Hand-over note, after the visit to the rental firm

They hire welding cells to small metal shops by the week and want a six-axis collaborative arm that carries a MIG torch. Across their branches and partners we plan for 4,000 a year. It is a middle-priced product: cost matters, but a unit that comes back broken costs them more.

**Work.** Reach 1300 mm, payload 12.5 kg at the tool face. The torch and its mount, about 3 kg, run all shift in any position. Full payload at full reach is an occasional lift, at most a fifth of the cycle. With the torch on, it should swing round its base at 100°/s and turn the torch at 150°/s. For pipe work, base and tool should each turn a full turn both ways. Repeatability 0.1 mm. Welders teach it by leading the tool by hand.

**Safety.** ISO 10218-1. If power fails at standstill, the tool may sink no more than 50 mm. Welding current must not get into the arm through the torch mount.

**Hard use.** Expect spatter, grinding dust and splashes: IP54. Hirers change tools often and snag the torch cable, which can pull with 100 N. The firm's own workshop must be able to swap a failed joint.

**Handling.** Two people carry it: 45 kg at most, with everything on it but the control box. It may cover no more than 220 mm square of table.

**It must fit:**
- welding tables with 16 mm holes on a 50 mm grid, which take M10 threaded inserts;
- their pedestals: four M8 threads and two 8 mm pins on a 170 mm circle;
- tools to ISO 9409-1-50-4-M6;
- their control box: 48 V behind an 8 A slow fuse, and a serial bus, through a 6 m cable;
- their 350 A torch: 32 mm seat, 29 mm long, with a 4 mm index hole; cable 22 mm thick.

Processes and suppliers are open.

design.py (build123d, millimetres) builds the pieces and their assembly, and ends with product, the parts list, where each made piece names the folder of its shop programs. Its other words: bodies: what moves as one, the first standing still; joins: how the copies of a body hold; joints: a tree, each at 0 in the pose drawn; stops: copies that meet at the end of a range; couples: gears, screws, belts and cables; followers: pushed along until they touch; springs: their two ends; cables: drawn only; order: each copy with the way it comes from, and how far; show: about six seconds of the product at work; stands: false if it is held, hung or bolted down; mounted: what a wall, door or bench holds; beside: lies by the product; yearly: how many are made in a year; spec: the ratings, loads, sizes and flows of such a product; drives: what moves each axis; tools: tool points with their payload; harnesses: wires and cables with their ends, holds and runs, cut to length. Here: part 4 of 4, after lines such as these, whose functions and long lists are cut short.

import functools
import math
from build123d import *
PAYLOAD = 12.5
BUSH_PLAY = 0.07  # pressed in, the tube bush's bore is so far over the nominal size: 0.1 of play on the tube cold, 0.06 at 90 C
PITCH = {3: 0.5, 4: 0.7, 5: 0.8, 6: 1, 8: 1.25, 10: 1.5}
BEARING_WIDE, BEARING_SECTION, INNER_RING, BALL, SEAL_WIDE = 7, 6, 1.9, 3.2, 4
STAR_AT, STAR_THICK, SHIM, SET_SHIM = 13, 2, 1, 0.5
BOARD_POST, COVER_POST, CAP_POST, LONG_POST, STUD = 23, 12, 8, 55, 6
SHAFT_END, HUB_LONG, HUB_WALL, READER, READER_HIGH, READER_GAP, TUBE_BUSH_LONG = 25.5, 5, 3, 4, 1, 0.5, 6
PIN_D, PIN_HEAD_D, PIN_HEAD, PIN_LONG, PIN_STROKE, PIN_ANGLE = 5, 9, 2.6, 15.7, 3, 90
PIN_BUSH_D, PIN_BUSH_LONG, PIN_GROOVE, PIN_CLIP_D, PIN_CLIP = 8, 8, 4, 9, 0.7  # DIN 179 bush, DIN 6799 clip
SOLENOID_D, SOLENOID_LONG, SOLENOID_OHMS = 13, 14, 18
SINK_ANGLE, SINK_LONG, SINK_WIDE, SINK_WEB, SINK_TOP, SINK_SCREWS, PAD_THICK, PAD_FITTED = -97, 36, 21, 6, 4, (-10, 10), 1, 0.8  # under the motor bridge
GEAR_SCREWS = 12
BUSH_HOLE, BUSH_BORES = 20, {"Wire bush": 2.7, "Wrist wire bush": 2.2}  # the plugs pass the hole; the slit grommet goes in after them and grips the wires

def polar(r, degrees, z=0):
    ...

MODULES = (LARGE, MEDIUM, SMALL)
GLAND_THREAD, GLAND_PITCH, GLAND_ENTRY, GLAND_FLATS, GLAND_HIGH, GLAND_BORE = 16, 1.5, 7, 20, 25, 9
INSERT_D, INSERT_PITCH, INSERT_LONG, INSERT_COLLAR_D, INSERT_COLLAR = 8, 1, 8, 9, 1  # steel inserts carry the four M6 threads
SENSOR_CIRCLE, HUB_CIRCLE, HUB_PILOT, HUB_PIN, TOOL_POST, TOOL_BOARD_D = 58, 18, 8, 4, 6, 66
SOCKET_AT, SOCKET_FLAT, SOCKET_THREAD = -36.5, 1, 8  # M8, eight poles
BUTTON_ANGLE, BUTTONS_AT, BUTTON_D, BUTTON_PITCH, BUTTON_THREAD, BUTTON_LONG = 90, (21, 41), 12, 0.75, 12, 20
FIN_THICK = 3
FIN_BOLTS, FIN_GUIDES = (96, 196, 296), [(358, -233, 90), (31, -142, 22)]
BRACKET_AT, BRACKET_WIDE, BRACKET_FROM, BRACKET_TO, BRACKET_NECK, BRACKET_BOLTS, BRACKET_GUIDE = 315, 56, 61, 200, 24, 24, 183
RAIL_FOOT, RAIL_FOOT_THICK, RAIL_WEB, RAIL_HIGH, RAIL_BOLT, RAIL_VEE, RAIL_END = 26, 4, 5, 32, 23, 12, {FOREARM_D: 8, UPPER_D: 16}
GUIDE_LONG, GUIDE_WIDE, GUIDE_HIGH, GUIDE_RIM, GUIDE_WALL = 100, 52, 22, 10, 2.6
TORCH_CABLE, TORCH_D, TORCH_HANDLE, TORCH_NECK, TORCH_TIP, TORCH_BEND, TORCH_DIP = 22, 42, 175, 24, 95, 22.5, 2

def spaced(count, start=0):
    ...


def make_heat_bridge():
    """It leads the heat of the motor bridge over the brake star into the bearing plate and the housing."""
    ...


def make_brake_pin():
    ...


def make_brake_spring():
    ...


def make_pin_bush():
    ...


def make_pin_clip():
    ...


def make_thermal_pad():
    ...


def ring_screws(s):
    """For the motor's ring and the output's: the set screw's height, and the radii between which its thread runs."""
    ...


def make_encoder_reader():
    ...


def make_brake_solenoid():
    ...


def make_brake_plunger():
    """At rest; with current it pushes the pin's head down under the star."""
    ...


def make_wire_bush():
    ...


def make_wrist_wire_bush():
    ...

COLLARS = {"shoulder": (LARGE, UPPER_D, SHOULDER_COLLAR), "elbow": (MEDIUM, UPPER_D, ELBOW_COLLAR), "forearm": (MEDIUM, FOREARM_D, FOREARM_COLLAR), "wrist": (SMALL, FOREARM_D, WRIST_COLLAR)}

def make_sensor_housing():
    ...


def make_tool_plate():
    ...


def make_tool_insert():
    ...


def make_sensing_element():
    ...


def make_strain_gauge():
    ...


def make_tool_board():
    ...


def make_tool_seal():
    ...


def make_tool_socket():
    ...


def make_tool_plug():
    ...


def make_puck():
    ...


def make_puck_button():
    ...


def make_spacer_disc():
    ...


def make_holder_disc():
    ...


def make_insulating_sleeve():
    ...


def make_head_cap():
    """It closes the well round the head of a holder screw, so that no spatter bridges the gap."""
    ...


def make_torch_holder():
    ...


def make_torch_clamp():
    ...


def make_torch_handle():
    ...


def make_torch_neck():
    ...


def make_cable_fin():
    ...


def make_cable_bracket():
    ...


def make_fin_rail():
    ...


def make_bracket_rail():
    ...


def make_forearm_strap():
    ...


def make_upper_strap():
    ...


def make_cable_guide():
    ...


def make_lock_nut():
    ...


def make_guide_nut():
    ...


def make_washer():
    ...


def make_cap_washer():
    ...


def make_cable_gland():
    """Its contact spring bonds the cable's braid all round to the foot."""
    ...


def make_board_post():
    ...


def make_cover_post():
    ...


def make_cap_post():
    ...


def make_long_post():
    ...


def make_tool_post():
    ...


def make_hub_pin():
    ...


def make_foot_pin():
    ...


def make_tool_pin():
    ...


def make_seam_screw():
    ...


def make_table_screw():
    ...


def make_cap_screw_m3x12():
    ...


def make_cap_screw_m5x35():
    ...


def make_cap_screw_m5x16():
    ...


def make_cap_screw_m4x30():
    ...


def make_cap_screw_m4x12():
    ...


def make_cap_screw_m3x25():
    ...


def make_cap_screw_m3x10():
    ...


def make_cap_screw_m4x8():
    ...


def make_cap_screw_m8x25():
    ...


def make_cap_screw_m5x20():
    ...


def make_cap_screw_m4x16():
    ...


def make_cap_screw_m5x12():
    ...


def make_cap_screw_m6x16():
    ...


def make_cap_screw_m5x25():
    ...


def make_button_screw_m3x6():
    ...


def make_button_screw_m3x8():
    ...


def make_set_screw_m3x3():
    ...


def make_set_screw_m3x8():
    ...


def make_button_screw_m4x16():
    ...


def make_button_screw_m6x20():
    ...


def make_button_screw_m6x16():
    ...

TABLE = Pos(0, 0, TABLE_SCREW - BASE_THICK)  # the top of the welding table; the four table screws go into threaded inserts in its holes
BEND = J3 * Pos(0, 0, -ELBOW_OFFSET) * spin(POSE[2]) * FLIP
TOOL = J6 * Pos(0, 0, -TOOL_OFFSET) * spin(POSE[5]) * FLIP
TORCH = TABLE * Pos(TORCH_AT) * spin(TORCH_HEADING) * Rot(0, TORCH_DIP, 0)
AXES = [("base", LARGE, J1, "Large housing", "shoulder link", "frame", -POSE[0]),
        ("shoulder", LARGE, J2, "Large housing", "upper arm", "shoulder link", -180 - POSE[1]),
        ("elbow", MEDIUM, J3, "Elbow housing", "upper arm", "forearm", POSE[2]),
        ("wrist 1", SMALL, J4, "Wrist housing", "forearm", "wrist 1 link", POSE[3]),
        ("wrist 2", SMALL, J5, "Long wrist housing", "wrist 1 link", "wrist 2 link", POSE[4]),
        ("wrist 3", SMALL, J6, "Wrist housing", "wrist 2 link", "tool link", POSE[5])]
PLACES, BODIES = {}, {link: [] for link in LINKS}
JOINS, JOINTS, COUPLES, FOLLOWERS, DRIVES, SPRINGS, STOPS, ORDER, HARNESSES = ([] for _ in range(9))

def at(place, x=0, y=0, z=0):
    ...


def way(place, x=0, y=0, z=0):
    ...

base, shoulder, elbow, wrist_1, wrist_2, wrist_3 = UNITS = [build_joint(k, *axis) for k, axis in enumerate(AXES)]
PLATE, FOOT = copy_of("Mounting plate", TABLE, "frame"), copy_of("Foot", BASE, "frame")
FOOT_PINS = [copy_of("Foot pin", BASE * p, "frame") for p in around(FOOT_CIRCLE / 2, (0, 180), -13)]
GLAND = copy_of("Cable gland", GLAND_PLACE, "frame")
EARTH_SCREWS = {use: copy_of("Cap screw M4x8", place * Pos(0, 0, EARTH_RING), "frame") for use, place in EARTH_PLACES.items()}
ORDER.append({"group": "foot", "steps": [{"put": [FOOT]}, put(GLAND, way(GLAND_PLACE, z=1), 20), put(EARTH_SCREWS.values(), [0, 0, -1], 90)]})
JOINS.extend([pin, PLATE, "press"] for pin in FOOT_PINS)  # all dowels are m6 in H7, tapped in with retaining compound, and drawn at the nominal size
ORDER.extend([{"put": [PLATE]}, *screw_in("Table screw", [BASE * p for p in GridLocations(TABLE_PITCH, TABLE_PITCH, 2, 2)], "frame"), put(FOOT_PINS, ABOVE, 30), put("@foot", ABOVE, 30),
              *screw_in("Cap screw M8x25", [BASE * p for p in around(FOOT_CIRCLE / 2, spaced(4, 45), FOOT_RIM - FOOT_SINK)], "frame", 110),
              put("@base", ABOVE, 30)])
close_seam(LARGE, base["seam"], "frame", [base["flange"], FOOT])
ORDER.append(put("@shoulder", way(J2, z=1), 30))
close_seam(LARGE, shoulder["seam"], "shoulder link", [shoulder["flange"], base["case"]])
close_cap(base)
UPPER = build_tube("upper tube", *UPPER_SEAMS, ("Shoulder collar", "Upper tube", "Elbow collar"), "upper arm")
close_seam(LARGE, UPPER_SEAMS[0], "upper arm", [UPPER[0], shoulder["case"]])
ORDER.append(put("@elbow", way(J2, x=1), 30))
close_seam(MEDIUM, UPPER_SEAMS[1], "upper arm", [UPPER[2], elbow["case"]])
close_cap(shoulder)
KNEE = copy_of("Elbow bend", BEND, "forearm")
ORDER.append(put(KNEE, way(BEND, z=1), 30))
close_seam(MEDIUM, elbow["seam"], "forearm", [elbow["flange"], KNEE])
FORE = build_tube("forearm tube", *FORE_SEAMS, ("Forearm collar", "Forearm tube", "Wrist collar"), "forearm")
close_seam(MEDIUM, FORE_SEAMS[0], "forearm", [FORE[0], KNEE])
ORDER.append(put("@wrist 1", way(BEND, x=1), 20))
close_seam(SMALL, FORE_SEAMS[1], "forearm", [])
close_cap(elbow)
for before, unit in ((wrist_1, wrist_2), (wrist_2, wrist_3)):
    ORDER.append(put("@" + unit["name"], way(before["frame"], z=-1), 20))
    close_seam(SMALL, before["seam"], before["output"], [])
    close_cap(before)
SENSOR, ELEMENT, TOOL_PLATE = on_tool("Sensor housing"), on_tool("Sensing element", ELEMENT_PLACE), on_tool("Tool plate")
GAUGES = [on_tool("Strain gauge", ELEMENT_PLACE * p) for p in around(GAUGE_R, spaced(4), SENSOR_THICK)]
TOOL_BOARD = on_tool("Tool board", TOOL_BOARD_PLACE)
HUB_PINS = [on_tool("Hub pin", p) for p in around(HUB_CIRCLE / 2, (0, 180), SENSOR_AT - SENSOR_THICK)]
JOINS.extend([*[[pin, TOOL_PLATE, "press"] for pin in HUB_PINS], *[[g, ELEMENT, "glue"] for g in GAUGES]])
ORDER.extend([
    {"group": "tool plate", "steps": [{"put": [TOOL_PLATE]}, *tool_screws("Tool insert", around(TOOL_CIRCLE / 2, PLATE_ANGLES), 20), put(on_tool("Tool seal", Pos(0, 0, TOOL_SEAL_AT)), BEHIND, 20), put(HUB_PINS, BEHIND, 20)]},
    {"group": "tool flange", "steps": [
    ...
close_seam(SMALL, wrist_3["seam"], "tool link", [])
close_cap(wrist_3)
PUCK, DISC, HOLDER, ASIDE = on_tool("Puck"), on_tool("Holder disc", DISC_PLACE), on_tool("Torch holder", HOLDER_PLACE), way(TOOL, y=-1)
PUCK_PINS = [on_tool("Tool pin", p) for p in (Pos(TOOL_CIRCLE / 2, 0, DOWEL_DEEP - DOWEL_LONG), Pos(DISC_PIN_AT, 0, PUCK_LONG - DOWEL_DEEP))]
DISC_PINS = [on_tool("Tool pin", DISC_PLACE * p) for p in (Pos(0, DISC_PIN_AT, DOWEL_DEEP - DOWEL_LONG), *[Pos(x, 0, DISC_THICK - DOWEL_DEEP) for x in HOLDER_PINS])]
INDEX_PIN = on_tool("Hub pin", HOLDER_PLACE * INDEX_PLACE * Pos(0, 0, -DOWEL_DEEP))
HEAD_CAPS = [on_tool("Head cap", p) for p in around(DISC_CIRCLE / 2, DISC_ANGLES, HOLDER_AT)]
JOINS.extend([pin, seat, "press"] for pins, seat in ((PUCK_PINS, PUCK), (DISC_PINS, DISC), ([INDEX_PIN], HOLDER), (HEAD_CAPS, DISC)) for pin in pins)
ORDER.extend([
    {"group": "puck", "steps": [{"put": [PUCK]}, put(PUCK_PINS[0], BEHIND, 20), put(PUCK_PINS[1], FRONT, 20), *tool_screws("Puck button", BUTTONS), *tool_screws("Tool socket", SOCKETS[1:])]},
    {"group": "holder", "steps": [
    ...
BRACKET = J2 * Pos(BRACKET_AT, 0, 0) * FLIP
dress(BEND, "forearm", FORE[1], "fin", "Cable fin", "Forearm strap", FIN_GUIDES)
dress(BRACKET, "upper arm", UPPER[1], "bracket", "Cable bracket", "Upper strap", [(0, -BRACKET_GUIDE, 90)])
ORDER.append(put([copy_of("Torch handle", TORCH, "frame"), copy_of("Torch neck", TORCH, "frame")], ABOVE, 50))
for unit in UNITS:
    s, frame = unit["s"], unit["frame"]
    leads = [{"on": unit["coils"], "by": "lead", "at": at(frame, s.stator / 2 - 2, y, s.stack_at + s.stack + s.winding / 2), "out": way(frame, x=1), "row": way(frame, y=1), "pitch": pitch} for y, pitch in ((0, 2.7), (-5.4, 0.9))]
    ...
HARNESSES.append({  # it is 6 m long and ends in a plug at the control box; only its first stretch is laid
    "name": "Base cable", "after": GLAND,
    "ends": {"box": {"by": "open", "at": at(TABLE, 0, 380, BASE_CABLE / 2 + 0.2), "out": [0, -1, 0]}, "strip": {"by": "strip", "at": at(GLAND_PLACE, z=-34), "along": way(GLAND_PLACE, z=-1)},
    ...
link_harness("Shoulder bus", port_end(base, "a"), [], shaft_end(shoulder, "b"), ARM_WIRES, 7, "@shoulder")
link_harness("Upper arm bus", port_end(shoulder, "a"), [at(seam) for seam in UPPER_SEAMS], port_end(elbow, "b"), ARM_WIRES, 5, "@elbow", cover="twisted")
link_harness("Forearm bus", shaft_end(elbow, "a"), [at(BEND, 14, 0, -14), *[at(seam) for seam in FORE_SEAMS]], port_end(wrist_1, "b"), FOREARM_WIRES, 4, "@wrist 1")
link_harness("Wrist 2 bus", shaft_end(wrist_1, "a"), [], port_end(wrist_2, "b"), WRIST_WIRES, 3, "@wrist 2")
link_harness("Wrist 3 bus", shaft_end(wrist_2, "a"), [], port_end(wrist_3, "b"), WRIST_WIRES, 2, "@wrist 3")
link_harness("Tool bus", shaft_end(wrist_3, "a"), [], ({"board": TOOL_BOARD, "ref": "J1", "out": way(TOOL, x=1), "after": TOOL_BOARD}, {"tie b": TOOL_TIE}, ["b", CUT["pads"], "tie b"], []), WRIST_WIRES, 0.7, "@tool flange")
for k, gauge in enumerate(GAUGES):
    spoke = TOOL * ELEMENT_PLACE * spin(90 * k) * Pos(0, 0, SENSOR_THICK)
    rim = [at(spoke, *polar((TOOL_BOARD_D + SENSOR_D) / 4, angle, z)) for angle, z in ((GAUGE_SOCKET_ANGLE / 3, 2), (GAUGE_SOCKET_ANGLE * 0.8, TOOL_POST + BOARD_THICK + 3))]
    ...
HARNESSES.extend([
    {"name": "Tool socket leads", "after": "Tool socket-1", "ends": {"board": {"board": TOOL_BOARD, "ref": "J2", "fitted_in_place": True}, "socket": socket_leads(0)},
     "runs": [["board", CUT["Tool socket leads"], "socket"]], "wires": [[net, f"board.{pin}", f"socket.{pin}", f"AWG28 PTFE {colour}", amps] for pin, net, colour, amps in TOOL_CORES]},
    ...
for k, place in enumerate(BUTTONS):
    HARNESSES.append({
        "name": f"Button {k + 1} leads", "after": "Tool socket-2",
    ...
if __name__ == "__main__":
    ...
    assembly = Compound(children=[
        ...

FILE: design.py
        *[place * piece for piece in [make_brake_pin()] for place in PLACES["Brake pin"]],  # Brake pin
        *[place * piece for piece in [make_brake_spring()] for place in PLACES["Brake spring"]],  # Brake spring
        *[place * piece for piece in [make_pin_bush()] for place in PLACES["Pin bush"]],  # Pin bush
        *[place * piece for piece in [make_pin_clip()] for place in PLACES["Pin clip"]],  # Pin clip
        *[place * piece for piece in [make_heat_bridge()] for place in PLACES["Heat bridge"]],  # Heat bridge
        *[place * piece for piece in [make_thermal_pad()] for place in PLACES["Thermal pad"]],  # Thermal pad
        *[place * piece for piece in [make_sensor_housing()] for place in PLACES["Sensor housing"]],  # Sensor housing
        *[place * piece for piece in [make_sensing_element()] for place in PLACES["Sensing element"]],  # Sensing element
        *[place * piece for piece in [make_tool_plate()] for place in PLACES["Tool plate"]],  # Tool plate
        *[place * piece for piece in [make_tool_board()] for place in PLACES["Tool board"]],  # Tool board
        *[place * piece for piece in [make_puck()] for place in PLACES["Puck"]],  # Puck
        *[place * piece for piece in [make_spacer_disc()] for place in PLACES["Spacer disc"]],  # Spacer disc
        *[place * piece for piece in [make_holder_disc()] for place in PLACES["Holder disc"]],  # Holder disc
        *[place * piece for piece in [make_torch_holder()] for place in PLACES["Torch holder"]],  # Torch holder
        *[place * piece for piece in [make_torch_clamp()] for place in PLACES["Torch clamp"]],  # Torch clamp
        *[place * piece for piece in [make_cable_fin()] for place in PLACES["Cable fin"]],  # Cable fin
        *[place * piece for piece in [make_cable_bracket()] for place in PLACES["Cable bracket"]],  # Cable bracket
        *[place * piece for piece in [make_fin_rail()] for place in PLACES["Fin rail"]],  # Fin rail
        *[place * piece for piece in [make_bracket_rail()] for place in PLACES["Bracket rail"]],  # Bracket rail
        *[place * piece for piece in [make_cable_guide()] for place in PLACES["Cable guide"]],  # Cable guide
        *[place * piece for piece in [make_encoder_reader()] for place in PLACES["Encoder reader"]],  # Encoder reader
        *[place * piece for piece in [make_brake_solenoid()] for place in PLACES["Brake solenoid"]],  # Brake solenoid
        *[place * piece for piece in [make_brake_plunger()] for place in PLACES["Brake plunger"]],  # Brake plunger
        *[place * piece for piece in [make_wire_bush()] for place in PLACES["Wire bush"]],  # Wire bush
        *[place * piece for piece in [make_wrist_wire_bush()] for place in PLACES["Wrist wire bush"]],  # Wrist wire bush
        *[place * piece for piece in [make_board_post()] for place in PLACES["Board post"]],  # Board post
        *[place * piece for piece in [make_cover_post()] for place in PLACES["Cover post"]],  # Cover post
        *[place * piece for piece in [make_cap_post()] for place in PLACES["Cap post"]],  # Cap post
        *[place * piece for piece in [make_long_post()] for place in PLACES["Long post"]],  # Long post
        *[place * piece for piece in [make_tool_post()] for place in PLACES["Tool post"]],  # Tool post
        *[place * piece for piece in [make_strain_gauge()] for place in PLACES["Strain gauge"]],  # Strain gauge
        *[place * piece for piece in [make_tool_socket()] for place in PLACES["Tool socket"]],  # Tool socket
        *[place * piece for piece in [make_tool_plug()] for place in PLACES["Tool plug"]],  # Tool plug
        *[place * piece for piece in [make_puck_button()] for place in PLACES["Puck button"]],  # Puck button
        *[place * piece for piece in [make_insulating_sleeve()] for place in PLACES["Insulating sleeve"]],  # Insulating sleeve
        *[place * piece for piece in [make_head_cap()] for place in PLACES["Head cap"]],  # Head cap
        *[place * piece for piece in [make_tool_insert()] for place in PLACES["Tool insert"]],  # Tool insert
        *[place * piece for piece in [make_forearm_strap()] for place in PLACES["Forearm strap"]],  # Forearm strap
        *[place * piece for piece in [make_upper_strap()] for place in PLACES["Upper strap"]],  # Upper strap
        *[place * piece for piece in [make_torch_handle()] for place in PLACES["Torch handle"]],  # Torch handle
        *[place * piece for piece in [make_torch_neck()] for place in PLACES["Torch neck"]],  # Torch neck
        *[place * piece for piece in [make_washer()] for place in PLACES["Washer"]],  # Washer
        *[place * piece for piece in [make_cable_gland()] for place in PLACES["Cable gland"]],  # Cable gland
        *[place * piece for piece in [make_tool_seal()] for place in PLACES["Tool seal"]],  # Tool seal
        *[place * piece for piece in [make_lock_nut()] for place in PLACES["Lock nut"]],  # Lock nut
        *[place * piece for piece in [make_guide_nut()] for place in PLACES["Guide nut"]],  # Guide nut
        *[place * piece for piece in [make_cap_washer()] for place in PLACES["Cap washer"]],  # Cap washer
        *[place * piece for piece in [make_hub_pin()] for place in PLACES["Hub pin"]],  # Hub pin
        *[place * piece for piece in [make_foot_pin()] for place in PLACES["Foot pin"]],  # Foot pin
        *[place * piece for piece in [make_tool_pin()] for place in PLACES["Tool pin"]],  # Tool pin
        *[place * piece for piece in [make_seam_screw()] for place in PLACES["Seam screw"]],  # Seam screw
        *[place * piece for piece in [make_table_screw()] for place in PLACES["Table screw"]],  # Table screw
        *[place * piece for piece in [make_cap_screw_m3x12()] for place in PLACES["Cap screw M3x12"]],  # Cap screw M3x12
        *[place * piece for piece in [make_cap_screw_m5x35()] for place in PLACES["Cap screw M5x35"]],  # Cap screw M5x35
        *[place * piece for piece in [make_cap_screw_m5x16()] for place in PLACES["Cap screw M5x16"]],  # Cap screw M5x16
        *[place * piece for piece in [make_cap_screw_m4x30()] for place in PLACES["Cap screw M4x30"]],  # Cap screw M4x30
        *[place * piece for piece in [make_cap_screw_m4x12()] for place in PLACES["Cap screw M4x12"]],  # Cap screw M4x12
        *[place * piece for piece in [make_cap_screw_m3x25()] for place in PLACES["Cap screw M3x25"]],  # Cap screw M3x25
        *[place * piece for piece in [make_cap_screw_m3x10()] for place in PLACES["Cap screw M3x10"]],  # Cap screw M3x10
        *[place * piece for piece in [make_cap_screw_m4x8()] for place in PLACES["Cap screw M4x8"]],  # Cap screw M4x8
        *[place * piece for piece in [make_cap_screw_m8x25()] for place in PLACES["Cap screw M8x25"]],  # Cap screw M8x25
        *[place * piece for piece in [make_cap_screw_m5x20()] for place in PLACES["Cap screw M5x20"]],  # Cap screw M5x20
        *[place * piece for piece in [make_cap_screw_m4x16()] for place in PLACES["Cap screw M4x16"]],  # Cap screw M4x16
        *[place * piece for piece in [make_cap_screw_m5x12()] for place in PLACES["Cap screw M5x12"]],  # Cap screw M5x12
        *[place * piece for piece in [make_cap_screw_m6x16()] for place in PLACES["Cap screw M6x16"]],  # Cap screw M6x16
        *[place * piece for piece in [make_cap_screw_m5x25()] for place in PLACES["Cap screw M5x25"]],  # Cap screw M5x25
        *[place * piece for piece in [make_button_screw_m3x6()] for place in PLACES["Button screw M3x6"]],  # Button screw M3x6
        *[place * piece for piece in [make_button_screw_m3x8()] for place in PLACES["Button screw M3x8"]],  # Button screw M3x8
        *[place * piece for piece in [make_set_screw_m3x3()] for place in PLACES["Set screw M3x3"]],  # Set screw M3x3
        *[place * piece for piece in [make_set_screw_m3x8()] for place in PLACES["Set screw M3x8"]],  # Set screw M3x8
        *[place * piece for piece in [make_button_screw_m4x16()] for place in PLACES["Button screw M4x16"]],  # Button screw M4x16
        *[place * piece for piece in [make_button_screw_m6x20()] for place in PLACES["Button screw M6x20"]],  # Button screw M6x20
        *[place * piece for piece in [make_button_screw_m6x16()] for place in PLACES["Button screw M6x16"]],  # Button screw M6x16
    ])


def made(name, material, finish):
    return {name: {"folder": name.lower().replace(" ", "_"), "material": material, "finish": finish}}


def bought(name, what, material, finish, grams, **more):
    return {name: {"bought": what, "material": material, "finish": finish, "grams": grams, **more}}


def thread(male, d, pitch, start, end):
    return {"male": male, "d": d, "pitch": pitch, "from": list(start), "to": list(end)}


GREY, BLUE, BRIGHT, BLACK = "#8e9092 paint", "#8fbde6 plastic", "aluminium", "#1e1f21 paint"
# The castings are heat treated to T6 before they are machined; it stands as no step
CAST, WROUGHT, STRONG, SHEET = "aluminium A356", "aluminium 6061-T6", "aluminium 7075-T6", "aluminium 5052-H32"


def module_pieces(s):
    n = s.name
    reducer = f"strain wave reducer, hat type with crossed roller bearing, size {s.gear}, 100 to 1, " + ", ".join(f"{torque} N m {kind}" for kind, torque in s.gear_torque.items())
    motor = f"frameless torque motor {s.stator} x {s.stack}, bore {s.rotor_bore}, {s.motor_torque} N m, wound for {s.motor_rpm} rpm at 48 V, {s.phase_amps} A, with thermistor"
    bearing = f"thin section bearing {s.shaft} x {s.shaft + 2 * BEARING_SECTION} x {BEARING_WIDE}, radial, clearance C3, two shields (2Z), greased for life"
    taps = [thread(False, s.screw, PITCH[s.screw], polar(s.spline_circle / 2, a, s.spline_at), polar(s.spline_circle / 2, a, s.spline_at + s.flange_screw - s.flange + 2)) for a in spaced(GEAR_SCREWS)]
    hubs = [[thread(False, 3, PITCH[3], (outer, 0, z), (bore, 0, z))] for z, bore, outer in ring_screws(s)]
    return {
        **made(f"{n} housing", CAST, GREY), **made(f"{n} cap", "PC-ABS", BLUE),
        **made(f"{n} cap gasket", "foam", "black rubber"),  # closed-cell EPDM sponge
        **made(f"{n} seam band", "rubber NBR", "black rubber"), **made(f"{n} slide ring", "PTFE", "light grey plastic"),
        **(made(f"{n} clamp half", STRONG, BRIGHT) if s.clamped else {}),
        **made(f"{n} output flange", STRONG, BRIGHT), **made(f"{n} cable tube", WROUGHT, BRIGHT), **made(f"{n} motor shaft", "alloy steel 42CrMo4", "bright steel"),
        **made(f"{n} bearing plate", WROUGHT, BRIGHT), **made(f"{n} bearing retainer", "galvanised steel DX51D", "zinc steel"),
        **made(f"{n} thrust collar", "free-cutting steel 11SMnPb30", "blackened steel"), **made(f"{n} brake star", "alloy steel 42CrMo4", "blackened steel"),
        **made(f"{n} drive board", "FR4", "green"), **made(f"{n} cover plate", SHEET, BRIGHT),
        # The reducer is sold greased; its teeth, rollers and own lip seal are left undrawn
        **bought(f"{n} flexspline", reducer, "alloy steel", "grey steel", s.gear_grams[0]), **bought(f"{n} output bearing", reducer, "bearing steel", "bright steel", s.gear_grams[1]),
        **bought(f"{n} circular spline", reducer, "bearing steel", "grey steel", s.gear_grams[2], threads=taps), **bought(f"{n} wave generator", reducer, "bearing steel", "bright steel", s.gear_grams[3]),
        **bought(f"{n} stator", motor, "laminated silicon steel", "steel", s.motor_grams[0]), **bought(f"{n} windings", motor, "copper, potted", "copper", s.motor_grams[1]),
        **bought(f"{n} rotor", motor, "steel ring with neodymium magnets", "nickel", s.motor_grams[2]),
        **bought(f"{n} bearing outer ring", bearing, "bearing steel", "bright steel", round(0.55 * s.shaft)), **bought(f"{n} bearing inner ring", bearing, "bearing steel", "bright steel", round(0.3 * s.shaft)),
        **bought(f"{n} web seal", f"rotary shaft seal {s.shaft} x {s.web_seal} x {SEAL_WIDE}, type G, nbr", "rubber NBR", "black rubber", s.shaft / 20),
        **bought(f"{n} flange seal", f"rotary shaft seal {s.nose} x {s.nose_seal} x {SEAL_WIDE}, type G, nbr", "rubber NBR", "black rubber", s.shaft / 20),
        # Spring washers, thrust washers, shims, bushes and encoder rings are their suppliers' types in sizes made to order
        **bought(f"{n} preload spring", f"wave spring washer for a {2 * s.bearing_r:.0f} mm bearing bore, {s.preload[3]} N", "spring steel", "blackened steel", round(s.shaft ** 2 / 600, 1), flexible=True),
        **bought(f"{n} slip spring", f"disc spring washer {s.nose + 10} x {s.nose + 0.4} x {s.slip_disc[0]}, {s.slip_disc[1]} N", "spring steel", "blackened steel", round(s.shaft * s.slip_disc[0] / 8, 1), flexible=True),
        **bought(f"{n} friction washer", f"sintered bronze thrust washer {s.nose} x {s.nose + 10} x {SHIM}, bore with two flats", "sintered bronze", "bronze", s.shaft / 8),
        # Each stack is turned with a torque wrench, and its shim is picked from 0.3 to 0.7 until the star slips within a tenth of the torque named.
        # That is 1.5 times what holds the rated load at shoulder and elbow. A pin stop with it at full reach puts 443 and 202 N m at most through their gears, seven tenths of the momentary limit.
        **bought(f"{n} slip shim", f"shim washer DIN 988 {s.nose} x {s.nose + 7} x {SET_SHIM}, picked for {s.slip_torque} N m of slip", "spring steel", "bright steel", s.shaft / 25),
        **bought(f"{n} tube bush", f"plain bearing bush {s.tube} x {s.tube_bush} x {TUBE_BUSH_LONG}, bore {s.tube + BUSH_PLAY:.2f} once pressed in, dry running, for 3.5 m/s", "bearing-grade PEEK", "beige plastic", s.tube / 20),
        **bought(f"{n} circlip", f"shaft circlip DIN 471 {s.nose} x {s.clip[0]}", "spring steel", "blackened steel", round(s.shaft ** 2 / 250, 1), flexible=True),
        **bought(f"{n} motor encoder ring", f"magnetic encoder ring on a set-screw hub, bore {s.nose}, absolute 18 bit", "steel and bonded ferrite", "dark grey steel", s.shaft + 30, threads=hubs[0]),
        **bought(f"{n} output encoder ring", f"magnetic encoder ring on a set-screw hub, bore {s.tube}, absolute 18 bit", "steel and bonded ferrite", "dark grey steel", s.tube, threads=hubs[1])}


def post(name, long):
    threads = [thread(True, 3, 0.5, (0, 0, 0), (0, 0, -STUD)), thread(False, 3, 0.5, (0, 0, long), (0, 0, long - min(long - 1, 7)))]
    return bought(name, f"male-female hexagon standoff M3 x {long} + {STUD}, 5.5 across flats", "brass", "nickel", round(0.2 * long, 1), threads=threads)


# The 6 V coil pulls in on the whole 12 V for 0.1 s: at 100 C it starts with 0.9 N or more, against 0.35 N of spring and weight.
# Pulsed down to 4.5 V it holds with 1.7 N cold and 1 N at 100 C, against the spring's 0.65 N. Its size is made to order
SOLENOID = f"push solenoid 6 V, 2 W, {SOLENOID_OHMS} ohm, {SOLENOID_D} x {SOLENOID_LONG}, stroke {PIN_STROKE}, 0.6 N at full stroke and 3 N home, 12 V at 25% duty, for board mounting"
TORCH_UNIT = "robot MIG torch 350 A with 22.5 degree neck and 3.5 m cable"
PIECES = {
    **made("Mounting plate", "mild steel S235", "blackened steel"), **made("Foot", WROUGHT, BRIGHT),
    **{name: entry for s in MODULES for name, entry in module_pieces(s).items()},
    **made("Long wrist housing", CAST, GREY), **made("Elbow bend", CAST, GREY), **made("Upper tube", WROUGHT, BRIGHT), **made("Forearm tube", WROUGHT, BRIGHT),
    **{name: entry for end in COLLARS for name, entry in made(f"{end.capitalize()} collar", WROUGHT, BRIGHT).items()},
    **made("Brake pin", "bolt steel 23MnB4", "bright steel"), **made("Brake spring", "spring steel", "steel"), **made("Heat bridge", "aluminium 6063-T6", BRIGHT),
    **made("Sensor housing", WROUGHT, BRIGHT), **made("Sensing element", STRONG, BRIGHT), **made("Tool plate", WROUGHT, BRIGHT), **made("Tool board", "FR4", "green"),
    **made("Puck", WROUGHT, "black anodised aluminium"), **made("Holder disc", WROUGHT, BRIGHT), **made("Torch holder", WROUGHT, BRIGHT), **made("Torch clamp", WROUGHT, BRIGHT),
    **made("Spacer disc", "phenolic laminate", "white plastic"),
    **made("Cable fin", SHEET, BLACK), **made("Cable bracket", "structural steel S355", BLACK), **made("Fin rail", WROUGHT, BRIGHT), **made("Bracket rail", WROUGHT, BRIGHT),
    **made("Cable guide", "PA6-GF30", "white plastic"),
    **bought("Encoder reader", "magnetic encoder reader, absolute 18 bit, SPI, 3.3 V, QFN 4 x 4", "silicon in epoxy", "black plastic", 0.1),
    **bought("Brake solenoid", SOLENOID, "steel and copper", "zinc steel", 8), **bought("Brake plunger", SOLENOID, "nickel-plated steel", "steel", 0.6),
    **bought("Pin bush", f"hardened guide bush DIN 179 {PIN_D} x {PIN_BUSH_D} x {PIN_BUSH_LONG}", "hardened steel", "bright steel", 1.9),
    **bought("Thermal pad", f"self-adhesive insulating thermal pad {SINK_LONG} x {SINK_WIDE} x {PAD_THICK}, 3 W/mK", "silicone", "grey rubber", 2),
    **{name: entry for bush, bore in BUSH_BORES.items() for name, entry in bought(bush, f"slit rubber cable grommet for a {BUSH_HOLE} mm hole, bore {bore}", "rubber NBR", "black rubber", 2).items()},
    **post("Board post", BOARD_POST), **post("Cover post", COVER_POST), **post("Cap post", CAP_POST), **post("Long post", LONG_POST), **post("Tool post", TOOL_POST),
    **bought("Strain gauge", "foil strain gauge, two full bridges 1000 ohm, with leads", "polyimide", "#c88a2a plastic", 0.1),
    **bought("Tool socket", "circular connector M8 A, 8 pins, panel, front mount, 30 V, 1.5 A, with leads", "nickel-plated brass", "nickel", 6,
             threads=[thread(True, SOCKET_THREAD, 1, (0, 0, 0), (0, 0, -7)), thread(True, SOCKET_THREAD, 1, (0, 0, 3), (0, 0, 10))]),
    **bought("Tool plug", "circular plug M8 A, 8 pins, angled, 30 V, 1.5 A", "TPU and brass", "black plastic", 8, threads=[thread(False, SOCKET_THREAD, 1, (0, 0, 3), (0, 0, 10))]),
    **bought("Puck button", "sealed push button 12 mm, momentary, raised, 36 V, 2 A, with leads", "stainless steel", "black plastic", 7, threads=[thread(True, BUTTON_D, BUTTON_PITCH, (0, 0, 0), (0, 0, -BUTTON_THREAD))]),
    **bought("Tool insert", f"solid threaded insert M6, outside M{INSERT_D} x {INSERT_PITCH}, {INSERT_LONG} long, with collar", "steel", "blackened steel", 1.5,
             threads=[thread(True, INSERT_D, INSERT_PITCH, (0, 0, -INSERT_COLLAR), (0, 0, -INSERT_LONG)), thread(False, 6, PITCH[6], (0, 0, 0), (0, 0, -INSERT_LONG))]),
    **bought("Insulating sleeve", "insulating shoulder washer M5, glass epoxy", "glass epoxy", "black plastic", 0.3),
    **bought("Head cap", "silicone rubber cap for an 11 mm well, rim 14 mm, for 250 C, moulded to order", "silicone", "grey rubber", 0.5),
    **bought("Forearm strap", "worm-drive hose clamp 80 to 100, band 12", "stainless steel 304", "stainless steel", 27, flexible=True),
    **bought("Upper strap", "worm-drive hose clamp 100 to 120, band 12", "stainless steel 304", "stainless steel", 32, flexible=True),
    **bought("Torch handle", TORCH_UNIT, "PA6-GF30", "black plastic", 550), **bought("Torch neck", TORCH_UNIT, "copper in an aluminium jacket", BRIGHT, 450),
    **bought("Washer", "large washer ISO 7093 M6, 6.4 x 18 x 1.6", "steel", "zinc steel", 2.8),
    **bought("Cable gland", f"EMC cable gland M{GLAND_THREAD} x {GLAND_PITCH}, brass, with contact spring for the screen, cable 5 to {GLAND_BORE} mm, IP68", "nickel-plated brass", "nickel", 30,
             threads=[thread(True, GLAND_THREAD, GLAND_PITCH, (0, 0, 0), (0, 0, -GLAND_ENTRY))]),
    "Tool seal": {"bought": "ORING 60x2"}, "Lock nut": {"bought": "ISO7040 M6"},
    "Guide nut": {"bought": "ISO10511 M4"}, "Pin clip": {"bought": "DIN6799 4"}, "Cap washer": {"bought": "NYLON M3"}, "Hub pin": {"bought": "ISO2338 4x12"},
    "Foot pin": {"bought": "ISO2338 8x20"}, "Tool pin": {"bought": "ISO2338 6x12"}, "Seam screw": {"bought": "ISO10642 M3x10"}, "Table screw": {"bought": "ISO7380 M10x25", "finish": "zinc steel"},
    **{name: {"bought": "ISO4762 " + name.split()[-1]} for name in PLACES if name.startswith("Cap screw")},
    **{name: {"bought": "ISO7380 " + name.split()[-1], "finish": "zinc steel"} for name in PLACES if name.startswith("Button screw")},
    **{name: {"bought": "ISO4026 " + name.split()[-1]} for name in PLACES if name.startswith("Set screw")},
}

EYE = RAIL_WEB / 2 + FIN_THICK + GUIDE_WIDE / 2
TABLE_SCREWS = [name for name in BODIES["frame"] if name.startswith("Table screw")]
product = {
    "name": "Collaborative welding arm, 1300 mm",
    "yearly": 4000,
    "pieces": PIECES,
    "bodies": BODIES,
    "joins": JOINS,
    "joints": JOINTS,
    "couples": COUPLES,
    "followers": FOLLOWERS,
    # Lifting 12.5 kg at full reach takes 3.9 of 4 N m at the shoulder's motor and 1.8 of 1.9 at the elbow's, with the gears' friction against them.
    "drives": DRIVES,
    "springs": SPRINGS,
    "stops": STOPS,
    "tools": [{"on": TOOL_PLATE, "at": at(TOOL), "payload_kg": PAYLOAD}],
    # 48 V, 8 A (13 A peak): from the control box, behind its 8 A slow fuse and its two-channel stop circuit, through the base cable and from board to board; the box slows loaded moves to keep within it.
    # A 5 A fuse on the elbow's board guards the forearm's wires, a 3.5 A fuse on each wrist's board the finer ones that go on from it.
    # 12 V, 0.3 A, and 0.8 A while the brake pulls in: a 1 A step-down converter on each drive board; a second, watching controller switches it to gate drivers and brake. 3.3 V, 0.1 A: a regulator on each board, for logic and encoders.
    # Each motor: the three-phase bridge of its joint's board, by its motor leads; its thermistor by leads of its own. Each brake solenoid and the three encoder readers: soldered to that board.
    # The bus: RS-485 on the base cable's screened twisted pair; each board has a surge clamp and a common-mode choke before a transceiver for 15 V of common mode.
    # Strain gauges: the tool board's eight-channel converter, by their plugged leads. Puck buttons: the tool board's two inputs, by the puck cable.
    # Welding current, gas and wire: from the power source, by the torch cable.
    "harnesses": HARNESSES,
    # The torch cable is drawn without its gas hose and wire liner. It slides in the three eyes, which are opened to lay it in, and to take it out for an axis's full turns
    "cables": [{"d": TORCH_CABLE, "finish": "black rubber", "through": [
        ["frame", at(TABLE, 125, 380, TORCH_CABLE / 2), [0, -1, 0]], ["frame", at(TABLE, 130, 200, 190), [0.1, -0.45, 1]],
        ["upper arm", at(BRACKET, 0, 18 - BRACKET_GUIDE, EYE), way(BRACKET, x=1)],
        ["forearm", at(BEND, 58, 2, 80), way(BEND, -0.45, -1, 0.2)],
        ["forearm", at(BEND, 50, -146, EYE), way(BEND, 0.3, -1, -0.15)],
        ["forearm", at(BEND, 183, -225, EYE), way(BEND, 1, -0.15)],
        ["forearm", at(BEND, FIN_GUIDES[0][0], -219, EYE), way(BEND, 1, 0.15)],
        ["frame", at(TABLE, -313, -30, 250), [0, -0.25, -1]], ["frame", at(TORCH), way(TORCH, x=1)]]}],
    "order": ORDER,
    "show": [{"move": {f"{name} brake": -PIN_STROKE for name, *_ in AXES}, "seconds": 0.2},
             {"move": {"base": 60, "shoulder": -20, "elbow": 75, "wrist 1": 35, "wrist 2": 90}, "seconds": 2},
             {"move": {"base": 100, "wrist 3": 360}, "seconds": 2.5, "steady": True},
             {"move": {"base": 60, "wrist 3": 0}, "seconds": 2},
             {"move": {name: 0 for name, *_ in AXES}, "seconds": 1.5}],
    "stands": False,
    "beside": ["Torch handle-1", "Torch neck-1"],
    "mounted": [PLATE, *TABLE_SCREWS],
    # The arm's 33.5 kg; mounting plate, guides, puck, holder and torch are estimated at 7.4 kg.
    "spec": {"grams": 40900, "volts": 48, "watts": 350, "ip": 54, "mates": [[TOOL_PLATE, "PCD 50"], [FOOT, "PCD 170"]],
             "loads": [{"on": TOOL_PLATE, "newtons": round(9.81 * PAYLOAD), "way": [0, 0, -1], "at": at(TOOL)}]},
}
